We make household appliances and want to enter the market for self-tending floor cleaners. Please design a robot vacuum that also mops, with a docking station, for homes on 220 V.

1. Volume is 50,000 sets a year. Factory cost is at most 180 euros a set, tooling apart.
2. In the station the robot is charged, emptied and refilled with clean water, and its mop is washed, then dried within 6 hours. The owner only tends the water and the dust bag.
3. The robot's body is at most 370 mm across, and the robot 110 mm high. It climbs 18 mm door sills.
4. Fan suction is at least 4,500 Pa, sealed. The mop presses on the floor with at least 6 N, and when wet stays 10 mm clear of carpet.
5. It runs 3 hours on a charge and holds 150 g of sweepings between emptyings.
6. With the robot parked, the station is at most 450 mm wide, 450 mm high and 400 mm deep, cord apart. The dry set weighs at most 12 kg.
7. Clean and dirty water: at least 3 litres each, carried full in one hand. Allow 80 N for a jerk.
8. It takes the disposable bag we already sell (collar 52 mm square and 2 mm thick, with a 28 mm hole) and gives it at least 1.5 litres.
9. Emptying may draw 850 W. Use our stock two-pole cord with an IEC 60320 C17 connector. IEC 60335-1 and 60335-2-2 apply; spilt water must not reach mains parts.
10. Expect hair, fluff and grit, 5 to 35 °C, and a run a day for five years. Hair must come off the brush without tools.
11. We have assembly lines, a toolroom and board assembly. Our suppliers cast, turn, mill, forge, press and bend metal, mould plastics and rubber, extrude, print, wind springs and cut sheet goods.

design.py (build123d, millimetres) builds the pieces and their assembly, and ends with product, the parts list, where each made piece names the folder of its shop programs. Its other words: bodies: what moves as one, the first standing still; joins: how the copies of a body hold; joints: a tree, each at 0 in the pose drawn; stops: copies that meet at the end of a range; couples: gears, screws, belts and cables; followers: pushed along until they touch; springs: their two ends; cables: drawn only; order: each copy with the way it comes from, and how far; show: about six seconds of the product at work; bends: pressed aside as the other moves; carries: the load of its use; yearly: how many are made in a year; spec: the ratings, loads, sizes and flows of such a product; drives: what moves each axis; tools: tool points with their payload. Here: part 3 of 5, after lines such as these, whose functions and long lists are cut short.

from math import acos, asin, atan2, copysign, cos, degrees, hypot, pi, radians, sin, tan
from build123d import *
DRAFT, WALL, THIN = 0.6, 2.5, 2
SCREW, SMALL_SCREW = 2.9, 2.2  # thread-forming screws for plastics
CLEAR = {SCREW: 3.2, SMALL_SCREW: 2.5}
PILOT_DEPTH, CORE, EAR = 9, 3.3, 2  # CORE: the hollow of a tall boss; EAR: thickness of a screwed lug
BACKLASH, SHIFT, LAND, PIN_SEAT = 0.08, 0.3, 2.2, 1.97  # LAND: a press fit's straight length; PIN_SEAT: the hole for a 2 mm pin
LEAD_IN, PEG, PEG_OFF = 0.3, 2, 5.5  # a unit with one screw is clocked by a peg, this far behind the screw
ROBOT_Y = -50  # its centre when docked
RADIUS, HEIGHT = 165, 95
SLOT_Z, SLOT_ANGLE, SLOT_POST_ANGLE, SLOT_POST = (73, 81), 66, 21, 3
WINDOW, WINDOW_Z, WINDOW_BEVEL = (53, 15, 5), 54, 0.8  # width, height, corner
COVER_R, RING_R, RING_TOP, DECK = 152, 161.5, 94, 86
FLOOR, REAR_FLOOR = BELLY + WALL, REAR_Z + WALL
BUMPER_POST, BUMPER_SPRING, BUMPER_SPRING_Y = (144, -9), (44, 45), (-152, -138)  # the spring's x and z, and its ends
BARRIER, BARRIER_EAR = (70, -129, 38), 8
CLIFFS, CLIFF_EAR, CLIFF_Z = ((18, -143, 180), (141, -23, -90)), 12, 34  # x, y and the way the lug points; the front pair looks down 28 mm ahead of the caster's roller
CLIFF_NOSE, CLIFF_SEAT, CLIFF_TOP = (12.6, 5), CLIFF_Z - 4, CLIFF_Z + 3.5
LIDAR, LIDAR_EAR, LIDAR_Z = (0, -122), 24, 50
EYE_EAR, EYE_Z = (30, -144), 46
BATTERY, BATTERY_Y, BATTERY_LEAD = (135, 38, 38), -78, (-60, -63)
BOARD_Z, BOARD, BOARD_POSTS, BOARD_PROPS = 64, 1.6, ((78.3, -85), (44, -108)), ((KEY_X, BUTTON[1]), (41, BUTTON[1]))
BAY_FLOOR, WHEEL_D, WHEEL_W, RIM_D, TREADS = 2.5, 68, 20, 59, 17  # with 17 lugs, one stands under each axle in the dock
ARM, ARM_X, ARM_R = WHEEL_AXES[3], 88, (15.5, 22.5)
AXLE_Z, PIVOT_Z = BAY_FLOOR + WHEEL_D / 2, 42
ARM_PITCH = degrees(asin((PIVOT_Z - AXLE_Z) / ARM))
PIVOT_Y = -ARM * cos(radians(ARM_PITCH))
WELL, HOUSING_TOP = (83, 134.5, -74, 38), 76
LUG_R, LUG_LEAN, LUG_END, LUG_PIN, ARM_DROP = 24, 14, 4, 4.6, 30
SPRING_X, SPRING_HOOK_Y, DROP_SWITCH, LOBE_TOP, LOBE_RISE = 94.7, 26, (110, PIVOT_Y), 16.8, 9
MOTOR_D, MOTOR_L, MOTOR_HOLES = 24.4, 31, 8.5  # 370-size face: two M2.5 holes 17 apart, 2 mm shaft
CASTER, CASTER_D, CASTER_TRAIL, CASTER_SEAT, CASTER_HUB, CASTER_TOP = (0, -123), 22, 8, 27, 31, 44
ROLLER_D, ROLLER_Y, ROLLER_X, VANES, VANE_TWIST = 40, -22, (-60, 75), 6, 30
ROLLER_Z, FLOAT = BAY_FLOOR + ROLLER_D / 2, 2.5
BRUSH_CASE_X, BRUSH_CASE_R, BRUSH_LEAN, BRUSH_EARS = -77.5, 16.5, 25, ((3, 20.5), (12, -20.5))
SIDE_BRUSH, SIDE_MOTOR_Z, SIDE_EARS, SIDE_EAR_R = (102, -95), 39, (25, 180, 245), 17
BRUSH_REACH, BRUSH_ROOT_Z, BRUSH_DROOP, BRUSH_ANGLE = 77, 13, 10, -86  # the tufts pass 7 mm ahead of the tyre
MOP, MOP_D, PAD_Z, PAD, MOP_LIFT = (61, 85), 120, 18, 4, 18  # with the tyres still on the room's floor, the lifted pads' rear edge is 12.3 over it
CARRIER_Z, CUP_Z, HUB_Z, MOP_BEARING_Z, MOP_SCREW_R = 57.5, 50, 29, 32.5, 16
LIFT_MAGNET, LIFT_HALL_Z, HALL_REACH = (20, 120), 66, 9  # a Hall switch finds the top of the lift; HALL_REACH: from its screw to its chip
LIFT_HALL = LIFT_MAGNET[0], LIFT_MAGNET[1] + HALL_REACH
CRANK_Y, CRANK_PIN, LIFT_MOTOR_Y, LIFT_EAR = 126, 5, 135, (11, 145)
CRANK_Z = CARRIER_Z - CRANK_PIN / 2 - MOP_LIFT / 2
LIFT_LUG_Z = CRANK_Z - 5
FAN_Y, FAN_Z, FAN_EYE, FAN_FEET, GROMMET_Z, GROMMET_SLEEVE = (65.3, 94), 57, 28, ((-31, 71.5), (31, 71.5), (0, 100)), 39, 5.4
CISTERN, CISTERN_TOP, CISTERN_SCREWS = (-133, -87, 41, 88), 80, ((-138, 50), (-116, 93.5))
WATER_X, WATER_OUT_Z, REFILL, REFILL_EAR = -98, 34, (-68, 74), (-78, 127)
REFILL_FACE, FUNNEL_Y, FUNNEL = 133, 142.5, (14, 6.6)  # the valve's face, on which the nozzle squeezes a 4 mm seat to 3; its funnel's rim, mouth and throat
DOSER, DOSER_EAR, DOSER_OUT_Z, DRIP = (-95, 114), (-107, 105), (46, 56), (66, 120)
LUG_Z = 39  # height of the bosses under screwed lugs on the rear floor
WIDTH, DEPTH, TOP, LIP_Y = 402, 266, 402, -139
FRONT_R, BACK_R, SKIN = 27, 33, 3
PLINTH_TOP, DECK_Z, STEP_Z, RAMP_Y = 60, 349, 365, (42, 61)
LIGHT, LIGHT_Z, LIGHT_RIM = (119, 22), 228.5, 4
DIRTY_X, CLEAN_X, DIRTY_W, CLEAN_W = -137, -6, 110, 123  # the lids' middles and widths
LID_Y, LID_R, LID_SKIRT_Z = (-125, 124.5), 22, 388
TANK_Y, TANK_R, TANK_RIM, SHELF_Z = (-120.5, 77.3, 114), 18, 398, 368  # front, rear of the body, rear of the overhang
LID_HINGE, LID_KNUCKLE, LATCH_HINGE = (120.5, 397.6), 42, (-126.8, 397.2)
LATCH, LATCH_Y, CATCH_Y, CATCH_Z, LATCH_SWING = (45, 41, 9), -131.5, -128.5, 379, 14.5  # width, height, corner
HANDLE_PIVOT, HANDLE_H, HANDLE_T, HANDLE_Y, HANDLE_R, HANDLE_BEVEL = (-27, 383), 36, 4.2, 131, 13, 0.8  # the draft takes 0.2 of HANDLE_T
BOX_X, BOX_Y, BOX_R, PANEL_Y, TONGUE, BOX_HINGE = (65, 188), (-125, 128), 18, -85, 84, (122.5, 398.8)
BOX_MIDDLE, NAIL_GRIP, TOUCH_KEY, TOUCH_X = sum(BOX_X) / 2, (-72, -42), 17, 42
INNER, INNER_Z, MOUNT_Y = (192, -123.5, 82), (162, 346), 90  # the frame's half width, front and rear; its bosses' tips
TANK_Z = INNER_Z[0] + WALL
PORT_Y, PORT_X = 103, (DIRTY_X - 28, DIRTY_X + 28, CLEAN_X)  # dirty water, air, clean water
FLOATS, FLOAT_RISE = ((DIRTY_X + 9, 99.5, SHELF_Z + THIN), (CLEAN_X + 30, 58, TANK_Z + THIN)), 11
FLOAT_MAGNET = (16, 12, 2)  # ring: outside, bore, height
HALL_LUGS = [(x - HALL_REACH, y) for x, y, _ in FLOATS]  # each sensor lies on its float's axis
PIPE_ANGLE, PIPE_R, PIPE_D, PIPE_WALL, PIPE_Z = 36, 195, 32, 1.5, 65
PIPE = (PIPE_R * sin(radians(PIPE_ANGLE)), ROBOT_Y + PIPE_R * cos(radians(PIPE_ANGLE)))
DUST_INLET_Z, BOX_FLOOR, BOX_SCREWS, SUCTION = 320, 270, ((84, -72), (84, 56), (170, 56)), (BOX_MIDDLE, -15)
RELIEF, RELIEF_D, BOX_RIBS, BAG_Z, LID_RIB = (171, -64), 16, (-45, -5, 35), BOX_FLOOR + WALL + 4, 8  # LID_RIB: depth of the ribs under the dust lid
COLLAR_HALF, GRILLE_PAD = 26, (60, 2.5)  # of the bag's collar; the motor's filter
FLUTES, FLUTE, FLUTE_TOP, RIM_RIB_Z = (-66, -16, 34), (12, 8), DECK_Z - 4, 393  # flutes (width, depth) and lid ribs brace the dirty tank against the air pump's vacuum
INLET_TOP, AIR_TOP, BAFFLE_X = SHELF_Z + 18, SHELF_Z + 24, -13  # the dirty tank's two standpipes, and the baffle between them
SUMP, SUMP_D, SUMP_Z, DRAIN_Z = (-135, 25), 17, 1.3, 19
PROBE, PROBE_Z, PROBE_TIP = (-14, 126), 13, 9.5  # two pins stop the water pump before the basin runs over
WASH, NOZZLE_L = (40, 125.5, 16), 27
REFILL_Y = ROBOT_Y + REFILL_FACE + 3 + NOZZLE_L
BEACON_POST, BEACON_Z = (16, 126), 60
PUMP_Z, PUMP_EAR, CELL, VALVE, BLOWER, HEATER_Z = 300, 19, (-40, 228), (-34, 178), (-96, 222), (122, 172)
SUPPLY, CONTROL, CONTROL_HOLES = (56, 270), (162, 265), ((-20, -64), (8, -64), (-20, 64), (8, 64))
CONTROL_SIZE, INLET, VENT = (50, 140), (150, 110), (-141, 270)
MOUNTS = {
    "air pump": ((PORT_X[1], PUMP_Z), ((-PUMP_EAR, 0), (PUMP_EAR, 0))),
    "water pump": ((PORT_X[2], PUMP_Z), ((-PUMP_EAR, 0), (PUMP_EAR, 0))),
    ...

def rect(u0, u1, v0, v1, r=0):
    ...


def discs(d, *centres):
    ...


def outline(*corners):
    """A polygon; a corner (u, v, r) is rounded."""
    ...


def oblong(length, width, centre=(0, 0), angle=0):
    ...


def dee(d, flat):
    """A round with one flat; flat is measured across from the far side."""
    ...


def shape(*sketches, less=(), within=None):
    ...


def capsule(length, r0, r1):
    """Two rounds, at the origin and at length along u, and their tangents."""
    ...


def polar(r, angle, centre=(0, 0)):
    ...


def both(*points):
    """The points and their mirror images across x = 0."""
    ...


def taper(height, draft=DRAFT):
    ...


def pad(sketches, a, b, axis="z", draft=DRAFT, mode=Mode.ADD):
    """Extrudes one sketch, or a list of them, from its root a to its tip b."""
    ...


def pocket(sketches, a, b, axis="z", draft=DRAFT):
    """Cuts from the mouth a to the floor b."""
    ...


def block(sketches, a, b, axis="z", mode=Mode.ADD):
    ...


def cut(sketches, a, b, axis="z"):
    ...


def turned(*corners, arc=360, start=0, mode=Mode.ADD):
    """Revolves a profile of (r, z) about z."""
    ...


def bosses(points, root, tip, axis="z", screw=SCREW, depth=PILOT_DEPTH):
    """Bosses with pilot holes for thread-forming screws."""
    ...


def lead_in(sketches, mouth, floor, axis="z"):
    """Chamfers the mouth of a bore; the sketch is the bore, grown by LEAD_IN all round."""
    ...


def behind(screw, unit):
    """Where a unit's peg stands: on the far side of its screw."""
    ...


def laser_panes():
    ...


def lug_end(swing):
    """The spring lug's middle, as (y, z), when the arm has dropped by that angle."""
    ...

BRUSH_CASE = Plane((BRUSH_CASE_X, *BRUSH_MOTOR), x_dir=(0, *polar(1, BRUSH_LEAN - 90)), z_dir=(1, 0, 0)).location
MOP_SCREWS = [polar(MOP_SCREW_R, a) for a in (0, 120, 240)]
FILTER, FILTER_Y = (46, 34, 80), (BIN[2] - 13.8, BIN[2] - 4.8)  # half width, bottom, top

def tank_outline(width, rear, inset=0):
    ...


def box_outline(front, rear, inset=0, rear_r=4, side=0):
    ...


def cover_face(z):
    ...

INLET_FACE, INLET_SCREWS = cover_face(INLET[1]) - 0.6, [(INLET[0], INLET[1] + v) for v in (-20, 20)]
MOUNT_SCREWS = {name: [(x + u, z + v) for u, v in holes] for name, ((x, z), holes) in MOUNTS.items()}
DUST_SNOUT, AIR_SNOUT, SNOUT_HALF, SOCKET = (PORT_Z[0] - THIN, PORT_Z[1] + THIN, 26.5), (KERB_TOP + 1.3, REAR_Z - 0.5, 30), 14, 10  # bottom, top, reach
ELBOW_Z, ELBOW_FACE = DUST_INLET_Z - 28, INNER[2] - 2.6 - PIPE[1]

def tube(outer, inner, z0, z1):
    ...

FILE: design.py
def make_dust_elbow():
    with BuildPart() as p:
        for end in (ELBOW_Z, DUST_INLET_Z + 19):
            pad(discs(PIPE_D + 4.8), DUST_INLET_Z, end)
        block(discs(PIPE_D + 1, (0, DUST_INLET_Z)), 0, ELBOW_FACE, "y")
        pocket(discs(PIPE_D + 0.2), ELBOW_Z, ELBOW_Z + SOCKET)
        pocket(discs(PIPE_D - 1.4), ELBOW_Z + SOCKET, DUST_INLET_Z + 16.5)
        pocket(discs(PIPE_D - 4, (0, DUST_INLET_Z)), ELBOW_FACE, 0, "y")
    return p.part


def make_duct_seal():
    """Foam, squeezed by a quarter: between bin and fan, between elbow and dust box, and between dust box and bag."""
    return tube(FAN_EYE + 7.5, FAN_EYE, 0, 4)


def make_suction_seal():
    return tube(80, 56, 0, 4)


def make_motor_mount():
    with BuildPart() as p:
        turned((24, 0), (34.7, 0), (34.7, 12), (31.3, 12), (30.7, 11), (30.7, 3.5), (24, 3.5))
    return p.part


def make_nozzle():
    with BuildPart() as p:
        block(discs(6), 3, 3 - NOZZLE_L, "y")
        pad(discs(6), 3 - NOZZLE_L, -NOZZLE_L, "y", draft=12)  # finds the robot's funnel
        pad(discs(5.6), 0, 6)
        pad(discs(4.9), 6, 14)
        pocket(discs(2.6), -NOZZLE_L, 1.2, "y")
        pocket(discs(2.3), 14, 0)
    return p.part


def make_port_seal():
    deck = STEP_Z - SKIN
    with BuildPart() as p:
        turned((4.1, SHELF_Z + 0.45), (8.5, SHELF_Z + 0.45), (8.5, STEP_Z), (6.55, STEP_Z), (6.55, deck), (7.5, deck), (6.3, deck - 5), (4.5, deck - 6), (4.5, deck - 16), (2.9, deck - 16), (2.9, deck - 3), (4.1, deck - 2))
    return p.part


# ---------------------------------------------------------------- water tanks, about their middles
def tank_side(width, z):
    return width / 2 - 4 - taper(TANK_RIM - z)


def handle_inside(width):
    return width / 2 + 0.6


def flutes(width):
    """Channels in the side walls, below the deck; each goes on inside as a rib up to the lid's."""
    half, floor = FLUTE[0] / 2, tank_side(width, TANK_Z) - FLUTE[1]
    with BuildPart() as ridges:
        pad([rect(s * (floor - WALL), s * width, y - half - WALL, y + half + WALL) for y in FLUTES for s in (-1, 1)], TANK_Z + 1, FLUTE_TOP + WALL)
        pad([rect(s * floor, s * width, y - 1.3, y + 1.3) for y in FLUTES for s in (-1, 1)], FLUTE_TOP, RIM_RIB_Z - 2)
        pad(tank_outline(width, TANK_Y[1], 1), TANK_RIM, TANK_Z, mode=Mode.INTERSECT)
    add(ridges.part)
    pocket([rect(s * floor, s * width, y - half, y + half) for y in FLUTES for s in (-1, 1)], TANK_Z, FLUTE_TOP)


def tank(width, middle, ports, post, barb):
    (hy, hz), (py, pz) = LID_HINGE, HANDLE_PIVOT
    ports, (fx, fy, fz) = [(x - middle, PORT_Y) for x in ports], post
    with BuildPart() as p:
        pad(tank_outline(width, TANK_Y[1]), TANK_RIM, TANK_Z)
        pad(tank_outline(width, TANK_Y[2]), TANK_RIM, SHELF_Z)
        # Hinge knuckle, the latch's catch, and the handle's stops
        with BuildPart():
            block(outline((TANK_Y[2] - 1, hz - 4.2), (hy + 4.2, hz - 4.2, 3.5), (hy + 4.3, TOP - 0.1, 4.2), (hy - 4.3, TOP - 0.1, 4.2), (hy - 4.3, hz - 1.5), (TANK_Y[2] - 1, hz - 1.5)), -LID_KNUCKLE / 2, LID_KNUCKLE / 2, "x")
            pad(rect(-LID_KNUCKLE / 2, LID_KNUCKLE / 2, 0, 200), hz - 7, TOP, mode=Mode.INTERSECT)
        pocket(rect(-12, 12, hy - 2.2, hy + 2.2), hz - 5, hz + 1.8)
        block(rect(-15, 15, CATCH_Y, TANK_Y[0] + 1, 0.5), CATCH_Z, CATCH_Z + 2.5)
        for side in (-1, 1):
            block(rect(py + 1.05, py + 4, pz - 13, pz - 7), side * (tank_side(width, pz) - 1), side * (width / 2 - 1.2), "x")
        pad(discs(9.1, *ports), SHELF_Z, SHELF_Z - 7)
        pocket(tank_outline(width, TANK_Y[1], WALL), TANK_RIM, TANK_Z + THIN)
        pocket(tank_outline(width, TANK_Y[2], WALL), TANK_RIM, SHELF_Z + THIN)
        if barb:
            pocket(rect(28, 32, TANK_Y[0] - 1, TANK_Y[0] + 4), TANK_RIM, TANK_RIM - 2.5)  # lets air in under the seal as the pump draws; an overfill runs off in front
            pad(discs(4.9, *ports), SHELF_Z + THIN, SHELF_Z + 9)
            pocket(discs(6, *ports), SHELF_Z - 7, SHELF_Z)
            cut(discs(2.6, *ports), SHELF_Z - 1, SHELF_Z + 9)
        else:
            for port, top in zip(ports, (INLET_TOP, AIR_TOP)):
                pad(discs(9.6, port), SHELF_Z + THIN, top)
                pocket(discs(6, port), SHELF_Z - 7, top)
            pad(rect(BAFFLE_X - 1.1, BAFFLE_X + 1.1, TANK_Y[1] + 1, TANK_Y[2] - 1.5), SHELF_Z + THIN, RIM_RIB_Z - 0.5)
            flutes(width)
        lead_in(discs(6 + 2 * LEAD_IN, *ports), SHELF_Z - 7, SHELF_Z)
        bosses([(fx - middle, fy)], fz, fz + 10 + FLOAT_RISE)
        for side in (-1, 1):
            cut(discs(PIN_SEAT, LID_HINGE), side * (LID_KNUCKLE / 2 + 1), side * (LID_KNUCKLE / 2 - 8), "x")
            cut(discs(5.1, HANDLE_PIVOT), side * width / 2, side * (width / 2 - 8), "x")
    return p.part


def make_dirty_tank():
    return tank(DIRTY_W, DIRTY_X, PORT_X[:2], FLOATS[0], False)


def make_clean_tank():
    return tank(CLEAN_W, CLEAN_X, PORT_X[2:], FLOATS[1], True)


def lid_outline(width, inset=0):
    return rect(inset - width / 2, width / 2 - inset, LID_Y[0] + inset, LID_Y[1] - inset, LID_R - inset)


def lid(width, braced):
    under, (hy, hz), (ly, lz) = TOP - THIN, LID_HINGE, LATCH_HINGE
    with BuildPart() as p:
        pad(lid_outline(width), LID_SKIRT_Z, TOP)
        fillet(p.edges().group_by(Axis.Z)[-1], 0.8)
        pocket(lid_outline(width, 1.8), LID_SKIRT_Z, under)
        pocket(rect(-width, width, LID_Y[1] - LID_R - 4, 200), LID_SKIRT_Z, under)
        # The rim rib carries the seal; on the dirty tank it also props the walls, and a hood turns the inlet's spray down
        tip, inner = RIM_RIB_Z if braced else under - 2.9, width / 2 - 8
        pad(tank_outline(width, TANK_Y[2], 3), under, tip)
        pocket(tank_outline(width, TANK_Y[2], 4.3), tip, under)
        if braced:
            hood = PORT_Y - 11
            pad([rect(-inner, inner, y - 0.7, y + 0.7) for y in (*FLUTES, TANK_Y[1])], under, tip)
            pad([rect(BAFFLE_X - 5.8, BAFFLE_X - 4.2, hood - 0.8, TANK_Y[2] - 7), rect(3 - inner, BAFFLE_X - 5, hood - 0.8, hood + 0.8)], under, INLET_TOP + 2)
        # Lugs of the two hinges
        for side in (-1, 1):
            block(outline((hy - 3, under), (hy - 2.9, hz - 3, 2.8), (hy + 2.9, hz - 3, 2.8), (hy + 3, under)), side * (LID_KNUCKLE / 2 + 0.3), side * (LID_KNUCKLE / 2 + 4.3), "x")
        pad(rect(-26, 26, LID_Y[0] + 1, LID_Y[0] + 4), under, lz - 4)
        cut([rect(-LID_KNUCKLE / 2 - 0.3, LID_KNUCKLE / 2 + 0.3, hy - 4.7, 200)], under, TOP)
        pocket(rect(-LATCH[0] / 2 - 0.3, LATCH[0] / 2 + 0.3, -200, LID_Y[0] + 3.1), TOP, lz + 0.8)
        block(outline((LID_Y[0] + 1, lz - 2.4), (ly - 2.4, lz - 2.4, 2.3), (ly - 2.4, lz + 2.4, 2.3), (LID_Y[0] + 0.3, lz + 2.4), (LID_Y[0] + 1, lz + 0.8)), -LATCH[0] / 2 + 3.3, LATCH[0] / 2 - 3.3, "x")
        for side in (-1, 1):
            cut(discs(2.1, LID_HINGE), side * LID_KNUCKLE / 2, side * (LID_KNUCKLE / 2 + 5), "x")
            cut(discs(2.1, LATCH_HINGE), side * LATCH[0] / 2, side * (LATCH[0] / 2 - 14.4), "x")
    return p.part


def make_dirty_lid():
    return lid(DIRTY_W, True)


def make_clean_lid():
    return lid(CLEAN_W, False)


def lid_seal(width):
    with BuildPart() as p:
        block(shape(tank_outline(width, TANK_Y[2], -0.1), less=[tank_outline(width, TANK_Y[2], 3.05)]), TOP - THIN - 3, TOP - THIN)
    return p.part


def make_dirty_lid_seal():
    return lid_seal(DIRTY_W)


def make_clean_lid_seal():
    return lid_seal(CLEAN_W)


def latch_face(top):
    w, h, r = LATCH
    return outline((-w / 2, top), (-w / 2, TOP - h, r), (w / 2, TOP - h, r), (w / 2, top))


def make_latch():
    half, (ly, lz), back = LATCH[0] / 2, LATCH_HINGE, LATCH_Y + THIN
    with BuildPart() as p:
        block(latch_face(TOP), LATCH_Y, back, "y")
        pad(rect(-half, half, TOP - 1.7, TOP), back, LID_Y[0] + 2, "y")
        chamfer(p.edges().filter_by(Axis.X).group_by(Axis.Y)[0].sort_by(Axis.Z)[-1], 1)
        for side in (-1, 1):
            block(outline((back, lz - 5), (LID_Y[0] - 0.2, lz - 2.2), (LID_Y[0] - 0.2, TOP - 1), (back, TOP - 1)), side * half, side * (half - 3), "x")
        # The hook's ramp draws the lid down on its seal; it then bears under the tank's catch just outside the hinge, so that the seal's push keeps it shut
        with BuildPart():
            block(outline((back, CATCH_Z - 2.8), (ly + 2.6, CATCH_Z - 2.7), (ly + 2.6, CATCH_Z - 1.5), (ly, CATCH_Z), (back, CATCH_Z + 0.03)), -14, 14, "x")
            pad(rect(-14, 14, CATCH_Z - 9, TOP), back, TANK_Y[0], "y", mode=Mode.INTERSECT)
        pad([rect(x - 0.8, x + 0.8, CATCH_Z - 9, CATCH_Z - 2) for x in (-19, 19)], back, TANK_Y[0] + 0.2, "y")
        cut(discs(PIN_SEAT, LATCH_HINGE), -half, half, "x")
    return p.part


def handle(width):
    (py, pz), inner, rear = HANDLE_PIVOT, handle_inside(width), HANDLE_Y - HANDLE_T
    outer, r = inner + HANDLE_T, HANDLE_R
    plan = lambda x, y, corner: outline((-x, py - 40), (x, py - 40), (x, y, corner), (-x, y, corner))
    with BuildPart() as p:
        for end in (pz - HANDLE_H / 2, pz + HANDLE_H / 2):
            pad(shape(plan(outer, HANDLE_Y, r + HANDLE_T), shape(discs(260, (0, HANDLE_Y - 128.2)), within=rect(-30, 30, HANDLE_Y - 1, 200))), pz, end)
        for end in (pz - HANDLE_H / 2, pz + HANDLE_H / 2):
            pocket(shape(plan(inner + 0.2, rear + 0.2, r), rect(-inner - 0.2, inner + 0.2, py - 50, py)), end, pz)
        pad(outline((py - HANDLE_H / 2, pz - HANDLE_H / 2, HANDLE_H / 2 - 0.1), (200, pz - HANDLE_H / 2), (200, pz + HANDLE_H / 2), (py - HANDLE_H / 2, pz + HANDLE_H / 2, HANDLE_H / 2 - 0.1)), -width, width, "x", 0, Mode.INTERSECT)
        core = plan(inner + HANDLE_T / 2, rear + HANDLE_T / 2, r + HANDLE_T / 2).face()
        rims = [e for e in p.edges() if not core.is_inside((e.center().X, e.center().Y, 0)) and max(abs((e @ t).Z - pz) for t in (0, 1)) > HANDLE_H / 2 - 0.01 and abs((e @ 0.5).Z - pz) > HANDLE_H / 3]
        chamfer(rims, HANDLE_BEVEL)
        # Each eye is two half rings side by side, so that it needs no side core; its tail meets the tank's stop
        for side in (-1, 1):
            x0, x1, x2 = (side * x for x in (tank_side(width, pz) + 0.35, inner - 2.1, inner + 0.5))
            ring = shape(discs(8.8, HANDLE_PIVOT), less=[discs(5.2, HANDLE_PIVOT)])
            block(shape(ring, within=rect(py - 9, py + 9, pz, pz + 9)), x0, x1, "x")
            block(shape(ring, within=rect(py - 9, py + 9, pz - 9, pz)), x1, x2, "x")
            block([rect(py - 12, py - 2.6, pz - 1.05, pz + 1.05), rect(py + 2.6, py + 4.7, pz - 1.05, pz + 1.05)], x0, x2, "x")
    return p.part


def make_dirty_handle():
    return handle(DIRTY_W)


def make_clean_handle():
    return handle(CLEAN_W)


def make_pivot_pin():
    with BuildPart() as p:
        turned((0, -1.6), (4.4, -1.6), (4.5, 0), (2.53, 0), (2.47, 6.6), (2.2, 7), (0, 7))
        pocket(discs(2.2), 7, 0.6)
    return p.part


# ---------------------------------------------------------------- dust module
CHAMBER_Y = PANEL_Y + 1, TANK_Y[1] - 3.2
REBATE = TOP - WALL
DUST_LIP_Z = REBATE - 4


def dust_lid_outline(inset, front, swing=0):
    x0, x1, half = BOX_X[0] + inset, BOX_X[1] - inset, TONGUE / 2 + 1.4 - inset
    shoulder, rear = BOX_Y[1] - 13 - inset - swing, BOX_HINGE[0] + 5.1 - inset
    return outline((x0, front), (x1, front), (x1, shoulder, 13), (BOX_MIDDLE + half, shoulder, 3), (BOX_MIDDLE + half, rear), (BOX_MIDDLE - half, rear), (BOX_MIDDLE - half, shoulder, 3), (x0, shoulder, 13))


def chamber(inset):
    return rect(BOX_X[0] + inset, BOX_X[1] - inset, *CHAMBER_Y, 3)


def box_ribs(grow):
    """They brace the bag chamber's sides against the vacuum, and keep an air way beside the bag."""
    return [rect(x - 12 - grow, x + 12 + grow, y - 2 - grow, y + 2 + grow) for x in BOX_X for y in BOX_RIBS]


def lid_rib(grow):
    return rect(BOX_X[0] + 6.2 - grow, BOX_X[1] - 6.2 + grow, CHAMBER_Y[0] + 3.2 - grow, CHAMBER_Y[1] - 3.2 + grow, 2 + max(grow, -1) / 3)


def make_dust_box():
    step, (hy, hz) = INNER_Z[1], BOX_HINGE
    with BuildPart() as p:
        pad(box_outline(BOX_Y[0], BOX_Y[1], rear_r=BOX_R), TOP, SHELF_Z)
        pad(box_outline(BOX_Y[0], TANK_Y[1]), TOP, step)
        pad(box_outline(TANK_Y[0] + 0.3, TANK_Y[1] - taper(TOP - step), side=2), step, BOX_FLOOR)
        # Bag chamber, the room under the touch panel, and the hood behind, cored from below
        with BuildPart(mode=Mode.SUBTRACT):
            pad([chamber(3), box_outline(BOX_Y[0], PANEL_Y - 0.8, 3)], TOP, step + WALL)
            pad([rect(BOX_X[0] + 4.4, BOX_X[1] - 4.4, CHAMBER_Y[0] + 0.56, CHAMBER_Y[1] - 0.56, 2.4), box_outline(TANK_Y[0] + 0.3, PANEL_Y - 1.4, 2.4, 3.4, 2)], step + WALL, BOX_FLOOR + WALL)
            pocket(box_ribs(0), BOX_FLOOR + WALL, REBATE - LID_RIB - 3)
        pocket(outline((BOX_X[0] + 2.8, TANK_Y[1] + 0.2), (BOX_X[1] - 2.8, TANK_Y[1] + 0.2), (BOX_X[1] - 2.8, BOX_Y[1] - 2.6, BOX_R - 2.6), (BOX_X[0] + 2.8, BOX_Y[1] - 2.6, BOX_R - 2.6)), SHELF_Z, REBATE - 2)
        pad([rect(BOX_MIDDLE + s * TONGUE / 2, BOX_MIDDLE + s * (TONGUE / 2 + 3), hy - 5, BOX_Y[1] - 1.5) for s in (-1, 1)], REBATE - 2, hz - 4)
        cut([dust_lid_outline(1.4, PANEL_Y), box_outline(BOX_Y[0], PANEL_Y + 4, 1.4, 0.5)], TOP, REBATE)
        pocket(rect(BOX_MIDDLE - TONGUE / 2, BOX_MIDDLE + TONGUE / 2, hy - 6, hy + 3.7), TOP, hz - 4.5)
        pocket(rect(BOX_X[1] - 1.4, BOX_X[1] + 1, NAIL_GRIP[0] - 0.4, NAIL_GRIP[1] + 0.4), TOP, REBATE - 6)  # under the lid's tab
        # Rails that press the bag's collar on its seal, two stops that it stands on, and ribs that keep the bag off the motor's filter
        rail = (26.3, 0.5), (29.3, 0.5), (29.3, -8.5), (22, -8.5), (22, -5.3), (26.3, -5.3)
        pad([outline(*((PIPE[0] + s * u, CHAMBER_Y[1] + v) for u, v in rail)) for s in (-1, 1)], BOX_FLOOR + 1, DUST_INLET_Z + 24)
        pad([rect(PIPE[0] + u - 1.1, PIPE[0] + u + 1.1, CHAMBER_Y[1] - 7, CHAMBER_Y[1] + 0.5) for u in (-18, 18)], BOX_FLOOR + 1, DUST_INLET_Z - COLLAR_HALF)
        pad([rect(SUCTION[0] + u - 0.8, SUCTION[0] + u + 0.8, CHAMBER_Y[0] + 8, 45) for u in (-32, -13.5, 13.5, 32)], BOX_FLOOR + WALL, BAG_Z)
        pocket(discs(GRILLE_PAD[0] + 0.6, SUCTION), BAG_Z, BOX_FLOOR + WALL)
        cut([oblong(2 * (27**2 - u**2) ** 0.5 - 3, 5, (SUCTION[0] + u, SUCTION[1]), 90) for u in (-18, -9, 0, 9, 18)] + [discs(CLEAR[SCREW], *BOX_SCREWS), discs(11, (104, -103)), discs(RELIEF_D, RELIEF)], BOX_FLOOR, BOX_FLOOR + WALL)
        cut(discs(PIPE_D - 4, (PIPE[0], DUST_INLET_Z)), CHAMBER_Y[1] - 3, TANK_Y[1] + 1, "y")
        for side in (-1, 1):
            cut(discs(PIN_SEAT, BOX_HINGE), BOX_MIDDLE + side * (TONGUE / 2 - 1), BOX_MIDDLE + side * 70, "x")
    return p.part


def make_dust_lid():
    hy, hz = BOX_HINGE
    half = TONGUE / 2 - 0.3
    with BuildPart() as p:
        block(shape(dust_lid_outline(1.7, PANEL_Y + 0.2, 0.5), within=rect(0, 300, -200, hy)), REBATE, TOP)
        block(rect(BOX_X[1] - 3, BOX_X[1], *NAIL_GRIP, 0.5), REBATE, TOP)  # tab to lift it by
        for a, b in ((-half, 10 - half), (half - 10, half)):
            block(outline((hy - 3.2, hz - 3.2, 3.1), (hy + 3.2, hz - 3.2, 3.1), (hy + 3.2, TOP, 3.1), (hy - 3.2, TOP)), BOX_MIDDLE + a, BOX_MIDDLE + b, "x")
        # The rim rib carries the seal, and cross ribs the vacuum
        pad(lid_rib(0), REBATE, REBATE - LID_RIB)
        pocket(lid_rib(-1.4), REBATE - LID_RIB, REBATE)
        pitch = (CHAMBER_Y[1] - CHAMBER_Y[0]) / 6
        pad([rect(BOX_X[0] + 7, BOX_X[1] - 7, y - 0.75, y + 0.75) for y in (CHAMBER_Y[0] + k * pitch for k in range(1, 6))], REBATE, REBATE - LID_RIB)
        for side in (-1, 1):
            cut(discs(2.1, BOX_HINGE), BOX_MIDDLE + side * half, BOX_MIDDLE + side * (half - 8.5), "x")
    return p.part


def make_dust_lid_seal():
    """A band that is stretched round the lid's rib. Its lip wipes the chamber's wall, and so doesn't lift the lid off its ledge."""
    lip, stretch = 0.8, 0.15
    with BuildPart() as p:
        pad(lid_rib(1.1), DUST_LIP_Z, REBATE)
        block(lid_rib(3.45), DUST_LIP_Z, DUST_LIP_Z - lip)
        pocket(lid_rib(-stretch), REBATE, DUST_LIP_Z - lip)
    return p.part


def make_touch_panel():
    y = (BOX_Y[0] + PANEL_Y) / 2
    with BuildPart() as p:
        block(box_outline(BOX_Y[0], PANEL_Y - 0.2, 1.55, 0.5), REBATE, TOP)
        # Rims of the two keys, and four indicator dots
        rims = [Pos(BOX_MIDDLE + u, y + 1) * shape(discs(TOUCH_KEY), less=[discs(TOUCH_KEY - 1.2)]) for u in (-TOUCH_X, TOUCH_X)]
        cut([*rims, discs(2, *((BOX_MIDDLE + 7 * (k - 1.5), y - 6) for k in range(4)))], TOP, TOP - 0.25)
    return p.part


def make_dust_plate():
    """Matches the tanks' latches, and is fixed."""
    with BuildPart() as p:
        pad(latch_face(TOP - 0.3), 0, LATCH_Y - BOX_Y[0], "y")
        chamfer(p.edges().filter_by(Axis.X).group_by(Axis.Y)[0].sort_by(Axis.Z)[-1], 1)
        pocket(rect(-LATCH[0] / 2 + 2.5, LATCH[0] / 2 - 2.5, TOP - LATCH[1] + 2.5, TOP - 2.8, 6), 0, LATCH_Y - BOX_Y[0] + THIN, "y")
    return p.part


# ---------------------------------------------------------------- bought parts, drawn by their outsides
def solid_of(*corners):
    with BuildPart() as p:
        turned(*corners)
    return p.part


def pan_screw(d, length, head, high, point):
    with BuildPart() as p:
        turned((0, -length), (d / 2 - point * 0.45, -length), (d / 2, point - length), (d / 2, 0), (head / 2, 0), (head / 2, high * 0.55), (d * 0.62, high), (0, high))
        cut([rect(-d / 2, d / 2, -d / 8, d / 8), rect(-d / 8, d / 8, -d / 2, d / 2)], high, high * 0.4)
    return p.part

def make_screw():
    return pan_screw(SCREW, 9.5, 5.5, 2.4, 2.3)


def make_small_screw():
    return pan_screw(SMALL_SCREW, 6.5, 4.2, 1.8, 1.75)


def make_long_screw():
    return pan_screw(SMALL_SCREW, 9.5, 4.2, 1.8, 1.75)


def make_collar_screw():
    with BuildPart() as p:
        add(pan_screw(SCREW, 8, 5.5, 2.4, 2.3))
        block(discs(9), 0, 0.7)
    return p.part


def make_fan_screw():
    return pan_screw(SCREW, 13, 5.5, 2.4, 2.3)


def make_motor_screw():
    return pan_screw(2.5, 5, 5, 2.1, 0.3)


def make_mop_motor_screw():
    return pan_screw(3, 6, 5.6, 2.4, 0.35)


def dowel(d, length):
    return solid_of((0, 0), (d / 2 - 0.2, 0), (d / 2, 0.2), (d / 2, length - 0.2), (d / 2 - 0.2, length), (0, length))


def make_e_clip():
    with BuildPart() as p:
        block(shape(discs(9), less=[discs(4), rect(-1.6, 1.6, 0, 5)]), 0, 0.7)
    return p.part


def make_motor_stator():
    """A brushless motor with the 370-size face, at z = 0; the shaft points to -z."""
    with BuildPart() as p:
        block(discs(MOTOR_D), 0, MOTOR_L)
        chamfer(p.edges(), 0.6)
        block(discs(6.2), 0, -1.5)
        cut(discs(2.1), -1.5, 4)
        cut(discs(MOTOR_D - 7), 4, MOTOR_L - 6)
        cut(discs(2.1), MOTOR_L - 6, MOTOR_L - 2)
        cut(discs(2.5, (0, -MOTOR_HOLES), (0, MOTOR_HOLES)), 0, 3.6)
    return p.part


def make_motor_rotor():
    with BuildPart() as p:
        block(discs(2), -3, MOTOR_L - 2.1)
        block(dee(2, 1.7), -3, -8)
        block(discs(MOTOR_D - 8), 4.1, MOTOR_L - 6.1)
    return p.part


def lugs(points, z, toward=(0, 0), screw=SCREW, axis="z", reach=6, peg=False):
    """Screw lugs from each point toward a unit's middle; a lone one has a tail with a hole for its peg."""
    r, tail = CLEAR[screw] / 2 + 1.7, PEG_OFF * peg
    block([Pos(u, v) * Rot(Z=degrees(atan2(toward[1] - v, toward[0] - u))) * Pos(-tail) * capsule(reach + tail, r, r) for u, v in points], z, z + EAR, axis)
    cut([discs(CLEAR[screw], *points), *(discs(PEG + 0.1, behind(at, toward)) for at in points if peg)], z, z + EAR, axis)


def gear_motor(d, box, length):
    """A gearbox with its motor on top; the output points down from z = 0."""
    turned((3.05, 0), (d / 2, 0), (d / 2, box), (d / 2 - 1.5, box), (d / 2 - 1.5, length, 1), (0, length), (0, 8.2), (4.5, 8.2), (4.5, 6), (3.05, 6))


def output(length, flat):
    with BuildPart() as p:
        block(discs(8.8), 6.1, 8.1)
        block(discs(6), 6.1, flat - length)
        block(dee(6, 5.5), flat - length, -length)
    return p.part


def make_side_brush_motor():
    with BuildPart() as p:
        gear_motor(25, 12, 30)
        lugs([polar(SIDE_EAR_R, a) for a in SIDE_EARS], 0, reach=5)
    return p.part


def make_side_brush_shaft():
    with BuildPart() as p:
        add(output(17, 10.5))
        cut(discs(2.5), -17, -12)
    return p.part


def make_bristle_tuft():
    """Straight when free; the floor bends its tip up by 4 mm."""
    with BuildPart() as p:
        block(outline((14, -0.8), (46, -0.8), (BRUSH_REACH, 3.05), (BRUSH_REACH, 4.85), (46, 1), (14, 1)), -2.05, 2.05, "y")
    return p.part


def make_mop_motor():
    with BuildPart() as p:
        gear_motor(37, 17, 32)
        cut(discs(3, *MOP_SCREWS), 0, 5)
    return p.part


def make_mop_motor_shaft():
    return output(CUP_Z + WALL - MOP_BEARING_Z - 9, 9.8)


def make_lift_motor():
    with BuildPart() as p:
        block(rect(-6, 6, CRANK_Z - 5, CRANK_Z + 5), LIFT_MOTOR_Y, LIFT_MOTOR_Y + 9, "y")
        block(shape(discs(12, (0, CRANK_Z)), within=rect(-7, 7, CRANK_Z - 5, CRANK_Z + 5)), LIFT_MOTOR_Y + 9, LIFT_MOTOR_Y + 24, "y")
        lugs(both(LIFT_EAR), LIFT_LUG_Z, (0, LIFT_EAR[1]))
        cut(discs(3.1, (0, CRANK_Z)), LIFT_MOTOR_Y, LIFT_MOTOR_Y + 4, "y")
        cut(discs(5, (0, CRANK_Z)), LIFT_MOTOR_Y + 4, LIFT_MOTOR_Y + 5.2, "y")
    return p.part


def make_lift_motor_shaft():
    face = LIFT_MOTOR_Y - CRANK_Y
    with BuildPart() as p:
        block(dee(3, 2.5), 1.5, face - 0.5)
        block(discs(3), face - 0.5, face + 4.1)
        block(discs(4.8), face + 4.1, face + 5.1)
    return p.part


def make_fan_case():
    (y0, y1), middle = FAN_Y, (0, FAN_Z)
    with BuildPart() as p:
        block(shape(discs(54, middle), rect(-26, 0, FAN_Z + 12, FAN_Z + 27)), y0, y1 - 8, "y")
        block(discs(40, middle), y1 - 8, y1, "y")
        block([Pos(u, v) * Rot(Z=degrees(atan2(72 - v, -u))) * capsule(11, 4.6, 4.6) for u, v in FAN_FEET], GROMMET_Z + 2, GROMMET_Z + 4)
        cut(discs(6, *FAN_FEET), GROMMET_Z + 2, GROMMET_Z + 4)
        cut(shape(discs(51, middle), rect(-27, 0, FAN_Z + 13.5, FAN_Z + 25.5)), y0 + 1.5, y1 - 9.5, "y")
        cut(discs(FAN_EYE - 2, middle), y0, y0 + 2, "y")
        cut(discs(4.1, middle), y1 - 10, y1 - 5, "y")
        cut(discs(20.4, middle), y1 - 5, y1 - 1.8, "y")
    return p.part


def make_fan_impeller():
    (y0, y1), middle = FAN_Y, (0, FAN_Z)
    with BuildPart() as p:
        block(discs(42, middle), y1 - 11.5, y1 - 10, "y")
        block([Pos(*middle) * Rot(Z=a) * outline((9, -0.5), (19.5, 6.5), (19, 7.3), (8.6, 0.4)) for a in range(0, 360, 40)], y1 - 11.5, y0 + 2.2, "y")
        block(discs(4, middle), y1 - 15, y1 - 4.9, "y")
        block(discs(20, middle), y1 - 4.9, y1 - 1.9, "y")
    return p.part


def make_grommet():
    return solid_of((2, 0), (4.3, 0), (4.3, 2), (3, 2), (3, 4), (4.3, 4), (4.3, 6), (2, 6))


def make_lidar_base():
    with BuildPart() as p:
        block(rect(-19, 19, -19, 19, 5), 0, 21)
        lugs(both((LIDAR_EAR, 0)), 0)
        cut(discs(8.1), 21, 16)
        cut(discs(24), 16, 9)
    return p.part


def make_lidar_head():
    with BuildPart() as p:
        turned((0, 9.1), (11.8, 9.1), (11.8, 15.9), (4, 15.9), (4, 21.3), (17.5, 21.3), (17.5, 34, 2), (0, 34))
        cut(discs(6.5, *both((5, sum(SLOT_Z) / 2 - LIDAR_Z))), -18, -14, "y")
    return p.part


def make_obstacle_sensor():
    with BuildPart() as p:
        block(rect(-25, 25, EYE_Z, EYE_Z + 16, 3), -153, -143, "y")
        cut([*laser_panes(), discs(6, (0, WINDOW_Z))], -153, -152, "y")
        lugs(both(EYE_EAR), EYE_Z, (0, -150))
    return p.part


def make_cliff_sensor():
    with BuildPart() as p:
        block(rect(-8, 8, -4, 4, 1), CLIFF_SEAT - CLIFF_Z, CLIFF_TOP - CLIFF_Z)
        block(oblong(*CLIFF_NOSE), CLIFF_SEAT - CLIFF_Z, -7)
        cut(discs(3.6, *both((3.8, 0))), -7, -6)
        lugs([(CLIFF_EAR, 0)], 0, screw=SMALL_SCREW, reach=4)
    return p.part


def make_light_barrier():
    with BuildPart() as p:
        block(rect(-5.5, 5.5, -3, 3), 0, 10)
        cut(rect(-1.6, 1.6, -4, 4), 1.6, 10)
        block(rect(-3, 3, 2, BARRIER_EAR + PEG_OFF + 2.5, 1), 0, 1.6)
        cut([discs(CLEAR[SMALL_SCREW], (0, BARRIER_EAR)), discs(PEG + 0.1, (0, BARRIER_EAR + PEG_OFF))], 0, 2)
    return p.part


def make_infrared_sensor():
    with BuildPart() as p:
        block(rect(5, 15, -6, 6, 1), 0, -11)
        cut(discs(5, (0, -6)), 15, 14, "x")
        lugs([(0, 0)], -EAR, (9, 0), peg=True)
    return p.part


LEVER_TIP = PIVOT_Z + LOBE_TOP - 0.25 - HOUSING_TOP
LEVER_HINGE = -5.5, LEVER_TIP + 2


def make_drop_switch():
    x, z = LEVER_HINGE
    with BuildPart() as p:
        block(rect(-6.4, 6.4, -2.9, 2.9), EAR, z + 0.7)
        lugs([(11, 0)], 0, screw=SMALL_SCREW, reach=4)
    return p.part


def make_drop_lever():
    x, z = LEVER_HINGE
    with BuildPart() as p:
        block([discs(1.3, LEVER_HINGE), outline((x, z - 0.2), (5, LEVER_TIP), (6, LEVER_TIP + 0.5), (5.9, LEVER_TIP + 0.8), (5, LEVER_TIP + 0.4), (x, z + 0.2))], -2.8, 2.8, "y")
    return p.part


def make_battery():
    w, d, h = BATTERY
    with BuildPart() as p:
        block(rect(BATTERY_Y - d / 2, BATTERY_Y + d / 2, FLOOR, FLOOR + h, 9), -w / 2, w / 2, "x")
    return p.part


def make_battery_pad():
    with BuildPart() as p:
        block(rect(-45, 45, BATTERY_Y - 9, BATTERY_Y + 9), FLOOR + BATTERY[2] - 0.5, FLOOR + BATTERY[2] + 1)
    return p.part


def make_filter():
    (half, z0, z1), (y0, y1) = FILTER, FILTER_Y
    with BuildPart() as p:
        block(shape(rect(-half, half, z0, z1), less=[rect(2 - half, half - 2, z0 + 2, z1 - 2)]), y0, y1, "y")
        folds = [(2 - half + (2 * half - 4) * k / 22, y0 + 1 if k % 2 else y1 - 2) for k in range(23)]
        block(outline(*folds, *((x, y + 1) for x, y in folds[::-1])), z0 + 2, z1 - 2)
    return p.part


def barb(d, at, a, b, axis="z"):
    block(discs(d, at), a, b, axis)
    cut(discs(d - 1.6, at), a, b, axis)


def make_dosing_pump():
    x, y = DOSER
    with BuildPart() as p:
        block(discs(20, DOSER), REAR_FLOOR + 1, 60)
        block(discs(15.5, DOSER), 60, 69)
        lugs([DOSER_EAR], LUG_Z, DOSER, peg=True)
        barb(3.6, (WATER_X, WATER_OUT_Z), y - 8, y - 16, "y")
        for z in DOSER_OUT_Z:
            barb(3.6, (DRIP[1], z), x + 6, x + 16, "x")
    return p.part


def make_refill_valve():
    face = REFILL_FACE
    with BuildPart() as p:
        block(discs(10, REFILL), face - 13, face, "y")
        block(discs(FUNNEL[0] + 1.6, REFILL), face + 3, FUNNEL_Y, "y")
        block(discs(10, REFILL), face, face + 3, "y")
        cut(discs(8, REFILL), face, face + 4.1, "y")
        pocket(discs(FUNNEL[0], REFILL), FUNNEL_Y, face + 4.1, "y", draft=degrees(atan2((FUNNEL[0] - FUNNEL[1]) / 2, FUNNEL_Y - face - 4.1)))
        lugs([REFILL_EAR], REFILL[1] - 1, (REFILL[0], REFILL_EAR[1]), reach=4, peg=True)
        barb(3.6, REFILL, face - 13, face - 19, "y")
        cut(discs(2.6, REFILL), face, face - 6, "y")
    return p.part


def route(points, bend):
    with BuildLine() as line:
        FilletPolyline(*points, radius=bend) if len(points) > 2 else Line(*points)
    return line.wire()


def hose(outer, inner, bend, *points):
    with BuildPart() as p:
        sweep(Plane(points[0], z_dir=Vector(points[1]) - Vector(points[0])) * shape(discs(outer), less=[discs(inner)]), route(points, bend))
    return p.part


def make_fill_hose():
    x, z = REFILL
    return hose(5, 3.4, 6, (x, REFILL_FACE - 13.5, z), (x, 109, z), (WATER_X, 100, z), (WATER_X, CISTERN[3] + 1, z))


def make_feed_hose():
    return hose(5, 3.4, 6, (WATER_X, CISTERN[3] + 1, WATER_OUT_Z), (WATER_X, DOSER[1] - 11, WATER_OUT_Z))


def make_left_drip_hose():
    (x, y), z = DRIP, DOSER_OUT_Z[0]
    return hose(5, 3.1, 6, (DOSER[0] + 11, y, z), (-x, y, z), (-x, y, REAR_FLOOR + 1))


def make_right_drip_hose():
    (x, y), z = DRIP, DOSER_OUT_Z[1]
    return hose(5, 3.1, 6, (DOSER[0] + 11, y, z), (-x, y, z), (-42, 140.5, z), (42, 140.5, z), (x, y, z), (x, y, REAR_FLOOR + 1))


def mount_lugs(name, reach=7):
    lugs(MOUNT_SCREWS[name], MOUNT_Y, MOUNTS[name][0], axis="y", reach=reach)


def pump(name):
    x, z = MOUNTS[name][0]
    block(discs(MOTOR_D, (x, PORT_Y)), z - MOTOR_L, z - 4)
    block(rect(x - 13, x + 13, MOUNT_Y, PORT_Y + 13, 3), z - 4, z + 25)
    mount_lugs(name)
    barb(9, (x, PORT_Y), z + 25, z + 34)


def make_air_pump():
    with BuildPart() as p:
        pump("air pump")
        barb(4.8, (PORT_Y, PUMP_Z + 16), PORT_X[1] - 13, PORT_X[1] - 21, "x")
    return p.part


def make_water_pump():
    with BuildPart() as p:
        pump("water pump")
        barb(4.8, (PORT_Y, PUMP_Z + 16), PORT_X[2] - 13, PORT_X[2] - 21, "x")
    return p.part


def make_electrolysis_cell():
    x, z = CELL
    with BuildPart() as p:
        block(rect(x - 12, x + 12, z - 20, z + 20, 3), MOUNT_Y, PORT_Y + 10, "y")
        mount_lugs("cell")
        for side in (-1, 1):
            barb(4.8, (x, PORT_Y), z + side * 20, z + side * 27)
    return p.part


VALVE_OUT = [VALVE[0] + u for u in (-12, -1, 10)]


def make_changeover_valve():
    x, z = VALVE
    with BuildPart() as p:
        block(rect(x - 18, x + 18, z - 10, z + 10, 2), MOUNT_Y, PORT_Y + 6, "y")
        block(discs(17, (x - 9, z), (x + 9, z)), PORT_Y + 6, PORT_Y + 21, "y")  # one coil opens the refill outlet, the other both wash outlets
        mount_lugs("valve")
        barb(4.8, (CELL[0], PORT_Y), z + 10, z + 17)
        for u in VALVE_OUT:
            barb(4.8, (u, PORT_Y), z - 10, z - 17)
    return p.part


def make_blower():
    outlet = (-PIPE[0], PIPE[1])
    with BuildPart() as p:
        block(discs(76, BLOWER), MOUNT_Y, MOUNT_Y + 34, "y")
        block(discs(PIPE_D, outlet), HEATER_Z[1] - 8, BLOWER[1] - 5)
        mount_lugs("blower")
        cut(discs(72, BLOWER), MOUNT_Y + 2, MOUNT_Y + 32, "y")
        cut(discs(PIPE_D - 4, outlet), HEATER_Z[1] - 8, BLOWER[1] - 10)
        cut(discs(46, BLOWER), MOUNT_Y + 30, MOUNT_Y + 34, "y")
        block([discs(30, BLOWER), *(Pos(*BLOWER) * Rot(Z=a) * rect(24, 30, -0.5, 0.5) for a in range(0, 360, 20))], MOUNT_Y + 2, MOUNT_Y + 28, "y")
    return p.part


def make_heater():
    z0, z1 = HEATER_Z
    with BuildPart() as p:
        turned((15.96, z0), (18.5, z0), (18.5, z1), (16.1, z1), (16.1, z1 - 8), (14.5, z1 - 8), (14.5, z0 + SOCKET), (15.96, z0 + SOCKET))
        block([rect(u - 0.6, u + 0.6, -15, 15) for u in (-8, -4, 0, 4, 8)], z0 + 16, z1 - 14)
    return p.part


def make_power_supply():
    x, z = SUPPLY
    with BuildPart() as p:
        block(rect(x - 34, x + 34, z - 55, z + 55, 3), MOUNT_Y, MOUNT_Y + 34, "y")
        mount_lugs("supply")
        cut(discs(5, *((x + 12 * i, z + 14 * k) for i in range(-2, 3) for k in range(-3, 4))), MOUNT_Y + 34, MOUNT_Y + 32.5, "y")
    return p.part


def make_float():
    with BuildPart() as p:
        block(shape(discs(22), less=[discs(7.4)]), 0, 10)
        cut(shape(discs(FLOAT_MAGNET[0] - 0.04), less=[discs(FLOAT_MAGNET[1] - 0.4)]), 0, FLOAT_MAGNET[2])
    return p.part


def make_check_valve():
    """A cartridge, pressed into a tank's port from below."""
    return solid_of((1.8, 0.6), (3.01, 0.6), (2.95, 6.8), (1.8, 6.8))


def make_duckbill():
    with BuildPart() as p:
        turned((4.52, 0), (5.8, 0), (5.8, 13), (0, 13), (0, 9), (2.8, 4), (4.5, 4))
        block(outline((-6, 0), (6, 0), (6, 5), (0.8, 13), (-0.8, 13), (-6, 5)), -6, 6, "y", Mode.INTERSECT)
        cut(rect(-0.1, 0.1, -3, 3), 8, 13)  # the slit, drawn a little open
    return p.part


def make_relief_valve():
    """It snaps into the chamber's floor."""
    r, barb = RELIEF_D / 2, 0.35
    return solid_of((r - 1.5, -22), (r - 0.3, -22), (r - 0.3, -WALL - 3), (r + barb, -WALL - 0.5), (r + barb, -WALL), (r - 0.05, -WALL), (r - 0.05, 0), (r + 1.5, 0), (r + 1.5, 1.5), (r - 3, 1.5), (r - 3, -2), (0, -2), (0, -4), (r - 1.5, -4))


def make_hall_sensor():
    with BuildPart() as p:
        block(rect(-PEG_OFF - 2.5, 14, -5, 5, 1), 0, BOARD)
        block(rect(7, 13, -3, 3), BOARD, BOARD + 3.5)
        block(rect(HALL_REACH - 1.5, HALL_REACH + 1.5, -2, 2), 0, -1.5)
        cut([discs(CLEAR[SMALL_SCREW]), discs(PEG + 0.1, (-PEG_OFF, 0))], 0, BOARD)
    return p.part


SUCTION_TOP = BOX_FLOOR - 2.8


def make_suction_motor():
    z0, z1 = TANK_Z + 3.5, SUCTION_TOP
    with BuildPart() as p:
        turned((0, z0), (31, z0), (31, z1 - 34), (46, z1 - 30), (48, z1 - 28), (48, z1, 8), (18, z1), (18, z1 - 1.5), (46.5, z1 - 1.5, 6.5), (46.5, z1 - 18), (4.1, z1 - 18),
               (4.1, z1 - 36), (17.5, z1 - 36), (17.5, z0 + 16), (4.1, z0 + 16), (4.1, z0 + 4), (0, z0 + 4))
        cut([Rot(Z=a) * rect(33, 43, -5, 5, 2) for a in range(0, 360, 45)], z1 - 36, z1 - 17)
    return p.part


def make_suction_rotor():
    z0, z1 = TANK_Z + 3.5, SUCTION_TOP
    with BuildPart() as p:
        turned((0, z0 + 4.1), (4, z0 + 4.1), (4, z0 + 17), (17, z0 + 17), (17, z1 - 37), (4, z1 - 37), (4, z1 - 17), (41, z1 - 17), (41, z1 - 15.5), (6, z1 - 15.5), (6, z1 - 10), (0, z1 - 10))
        block([Rot(Z=a) * outline((17, -0.5), (37.5, 14), (37, 14.8), (16.5, 0.4)) for a in range(0, 360, 40)], z1 - 15.5, z1 - 3)
    return p.part


def make_beacon():
    with BuildPart() as p:
        block(rect(-11, 11, BEACON_Z, BEACON_Z + 15), BEACON_POST[1] - 4, BEACON_POST[1] + 2, "y")
        cut(discs(3, *((x, BEACON_Z + 8) for x in (-4.5, 0, 4.5))), BEACON_POST[1] - 4, BEACON_POST[1] - 3, "y")
        lugs([BEACON_POST], BEACON_Z, (0, BEACON_POST[1]), peg=True)
    return p.part


def make_level_probe():
    """Its arm reaches through a notch in the liner, which clocks it."""
    x, y = PROBE
    with BuildPart() as p:
        block(shape(rect(x - 5, x + 5, y - 17, y - 3.5, 1), rect(x - 11, x - 4, y - 4, y + 3, 1)), PROBE_Z, PROBE_Z + 6)
        lugs([PROBE], PROBE_Z, (x, 0))
        block(discs(1.5, (x - 3, y - 14), (x + 3, y - 14)), PROBE_Z, PROBE_TIP)
    return p.part


def make_mains_inlet():
    x, z = INLET
    with BuildPart() as p:
        block(rect(x - 18, x + 18, z - 25, z + 25, 3), INLET_FACE, INLET_FACE + EAR, "y")
        block(rect(x - 15.8, x + 15.8, z - 13.55, z + 13.55, 2), INLET_FACE, INLET_FACE - 24, "y")
        cut(outline((x - 3, z + 12), (x + 8, z + 12), (x + 13, z + 7), (x + 13, z - 7), (x + 8, z - 12), (x - 3, z - 12)), INLET_FACE + EAR, INLET_FACE - 16, "y")
        block([rect(x + 1, x + 5, z + v - 1, z + v + 1) for v in (-7, 7)], INLET_FACE - 16, INLET_FACE - 1, "y")
        cut(rect(x - 14, x - 6.5, z - 12, z + 12), INLET_FACE + EAR, INLET_FACE + 1, "y")  # fuse drawer
        cut(discs(CLEAR[SCREW], *INLET_SCREWS), INLET_FACE, INLET_FACE + EAR, "y")
    return p.part


def make_light_strip():
    with BuildPart() as p:
        block(oblong(LIGHT[0] - 4, LIGHT[1] - 4, angle=90), SKIN, SKIN + 1.6, "y")
    return p.part


def make_touch_board():
    with BuildPart() as p:
        block(rect(BOX_MIDDLE - 52, BOX_MIDDLE + 52, BOX_Y[0] + 10, PANEL_Y - 8, 3), REBATE, REBATE - BOARD)
    return p.part


def make_dust_bag():
    x, rear, z = PIPE[0], CHAMBER_Y[1] - 3.5, DUST_INLET_Z
    foot, top = z - COLLAR_HALF, REBATE - LID_RIB - 0.3
    with BuildPart() as p:
        block(shape(rect(BOX_X[0] + 6, BOX_X[1] - 6, CHAMBER_Y[0] + 2, rear - 6, 10), less=box_ribs(0.3)), BAG_Z, top)
        cut(shape(rect(BOX_X[0] + 7, BOX_X[1] - 7, CHAMBER_Y[0] + 3, rear - 7, 9), less=box_ribs(1.3)), BAG_Z + 1, top - 1)
        block(rect(x - COLLAR_HALF, x + COLLAR_HALF, foot, z + COLLAR_HALF, 3), rear - 2, rear, "y")
        cut(outline((rear, foot), (rear - 1.4, foot), (rear, foot + 5)), x - COLLAR_HALF, x + COLLAR_HALF, "x")  # rides over the seal
        block(discs(PIPE_D, (x, z)), rear - 6.5, rear - 2, "y")
        cut(discs(PIPE_D - 4, (x, z)), rear - 8, rear, "y")
    return p.part


PORT_TAIL, HOSE_END = STEP_Z - SKIN - 8, WASH[2] + 7


def make_drain_hose():
    """Its mouth hangs in the sump, lower than the basin's floor."""
    y, x = SUMP[1], PORT_X[0]
    return hose(11, 8, 8, (*SUMP, BAY_FLOOR - 0.1), (*SUMP, DRAIN_Z), (-183, y, DRAIN_Z), (-183, y, 60), (x, PORT_Y, 148), (x, PORT_Y, PORT_TAIL))


def make_port_hose():
    return hose(11, 8, 8, (0, PORT_Y, PUMP_Z + 26), (0, PORT_Y, PORT_TAIL))


def make_pump_hose():
    z = PUMP_Z + 16
    return hose(6.5, 4, 10, (PORT_X[2] - 14, PORT_Y, z), (CELL[0], PORT_Y, z), (CELL[0], PORT_Y, CELL[1] + 21))


def make_vent_hose():
    (x, z), outlet = VENT, PUMP_Z + 16
    return hose(6.5, 4, 10, (PORT_X[1] - 14, PORT_Y, outlet), (x, PORT_Y, outlet), (x, PORT_Y, z), (x, cover_face(z) - 0.5, z))


def make_cell_hose():
    return hose(6.5, 4, 10, (CELL[0], PORT_Y, CELL[1] - 21), (CELL[0], PORT_Y, VALVE[1] + 11))


def nozzle_hose(outlet, x, y, z, knee):
    return hose(6.5, 4, 10, (VALVE_OUT[outlet], PORT_Y, VALVE[1] - 11), (VALVE_OUT[outlet], PORT_Y, knee), (x, y, knee - 22), (x, y, z))


def make_refill_hose():
    return nozzle_hose(0, REFILL[0], REFILL_Y, REFILL[1] + 7, 152)


def make_left_wash_hose():
    return nozzle_hose(1, -WASH[0], WASH[1], HOSE_END, 144)


def make_right_wash_hose():
    return nozzle_hose(2, *WASH[:2], HOSE_END, 150)


def make_intake_hose():
    x, z = CLEAN_X, SHELF_Z + 22
    return hose(6.5, 4, 9, (x, PORT_Y, SHELF_Z + 3), (x, PORT_Y, z), (x, 62, z), (x, 62, TANK_Z + 19))


def make_strainer():
    return solid_of((0, 0), (9, 0), (9, 14), (2.4, 16), (2.4, 24), (1.3, 24), (1.3, 14), (8, 13), (8, 1), (0, 1))


# Coil springs: wire, outside diameter, active coils, free length, fitted length
# A wheel spring pushes its wheel down with 6 N, which leaves the mops their share of the robot's weight.
# It is drawn from the arm's pin to the housing's finger, without its loops round them
WHEEL_SPRING_ENDS = (lug_end(0)[0] + LUG_PIN / 2 - 0.05, lug_end(0)[1]), (SPRING_HOOK_Y, lug_end(0)[1])
SPRINGS = {
    "Wheel spring": (0.8, 7, 42, 46.5, WHEEL_SPRING_ENDS[1][0] - WHEEL_SPRING_ENDS[0][0]),
    "Bumper spring": (0.45, 6, 7, 18, BUMPER_SPRING_Y[1] - BUMPER_SPRING_Y[0]),
    "Mop spring": (0.85, 13.6, 15, 58, DECK - CARRIER_Z - WALL),
    "Button spring": (0.4, 6, 4, 9, HEIGHT - 0.8 - DECK - THIN),
}


def coil(name):
    wire, outer, _, _, fitted = SPRINGS[name]
    return tube(outer, outer - 2 * wire, 0, fitted)


def make_wheel_spring():
    return coil("Wheel spring")


def make_bumper_spring():
    return coil("Bumper spring")


def make_mop_spring():
    return coil("Mop spring")


def make_button_spring():
    return coil("Button spring")


# ---------------------------------------------------------------- places
ROBOT, HOME, SIDES = Pos(0, ROBOT_Y), Location(), (-1, 1)  # of a pair, copy 1 is on the left
UP, DOWN, BACK, FRONT, RIGHT, LEFT = (0, 0, 1), (0, 0, -1), (0, 1, 0), (0, -1, 0), (1, 0, 0), (-1, 0, 0)


def facing(at, way):
    return Plane(at, z_dir=way).location


def from_above(points, z, frame=ROBOT):
    return [frame * Pos(x, y, z) for x, y in points]


def from_below(points, z, frame=ROBOT):
    return [frame * facing((x, y, z), DOWN) for x, y in points]


def from_behind(points, y):
    return [facing((x, y, z), BACK) for x, z in points]


ARMS = [ROBOT * Plane((s * ARM_X, PIVOT_Y, PIVOT_Z), x_dir=(0, *polar(1, -ARM_PITCH)), z_dir=(s, 0, 0)).location for s in SIDES]
AXLES = [arm * Pos(ARM) for arm in ARMS]
BRUSH = ROBOT * BRUSH_CASE
GEAR_CASES = [*ARMS, BRUSH]
ROLLER = ROBOT * Plane((sum(ROLLER_X) / 2, ROLLER_Y, ROLLER_Z), x_dir=(0, *polar(1, BRUSH_LEAN - 90)), z_dir=RIGHT).location
STEM = ROBOT * Pos(*CASTER)
SWEEPER = ROBOT * Pos(*SIDE_BRUSH) * Rot(Z=BRUSH_ANGLE)
MOPS = from_above(both(MOP), 0)
CRANK = ROBOT * Plane((0, CRANK_Y, CRANK_Z), x_dir=UP, z_dir=BACK).location
SWITCHES = [ROBOT * Pos(s * DROP_SWITCH[0], DROP_SWITCH[1], HOUSING_TOP) * Rot(Z=90 - 90 * s) for s in SIDES]
TANKS = [Pos(DIRTY_X), Pos(CLEAN_X)]
LAMP = Pos(0, -cover_face(LIGHT_Z), LIGHT_Z) * Rot(X=-DRAFT)
HALLS = [Plane((*lug, z - 6), x_dir=RIGHT, z_dir=DOWN).location for lug, z in zip(HALL_LUGS, (STEP_Z - SKIN, INNER_Z[0]))] + [ROBOT * Pos(*LIFT_HALL, LIFT_HALL_Z) * Rot(Z=-90)]
CONTROL_PLACE = Plane((CONTROL[0], MOUNT_Y, CONTROL[1]), x_dir=LEFT, z_dir=BACK).location
PIVOTS = [facing((x + s * (tank_side(w, HANDLE_PIVOT[1]) - WALL), *HANDLE_PIVOT), (s, 0, 0)) for x, w in ((DIRTY_X, DIRTY_W), (CLEAN_X, CLEAN_W)) for s in SIDES]
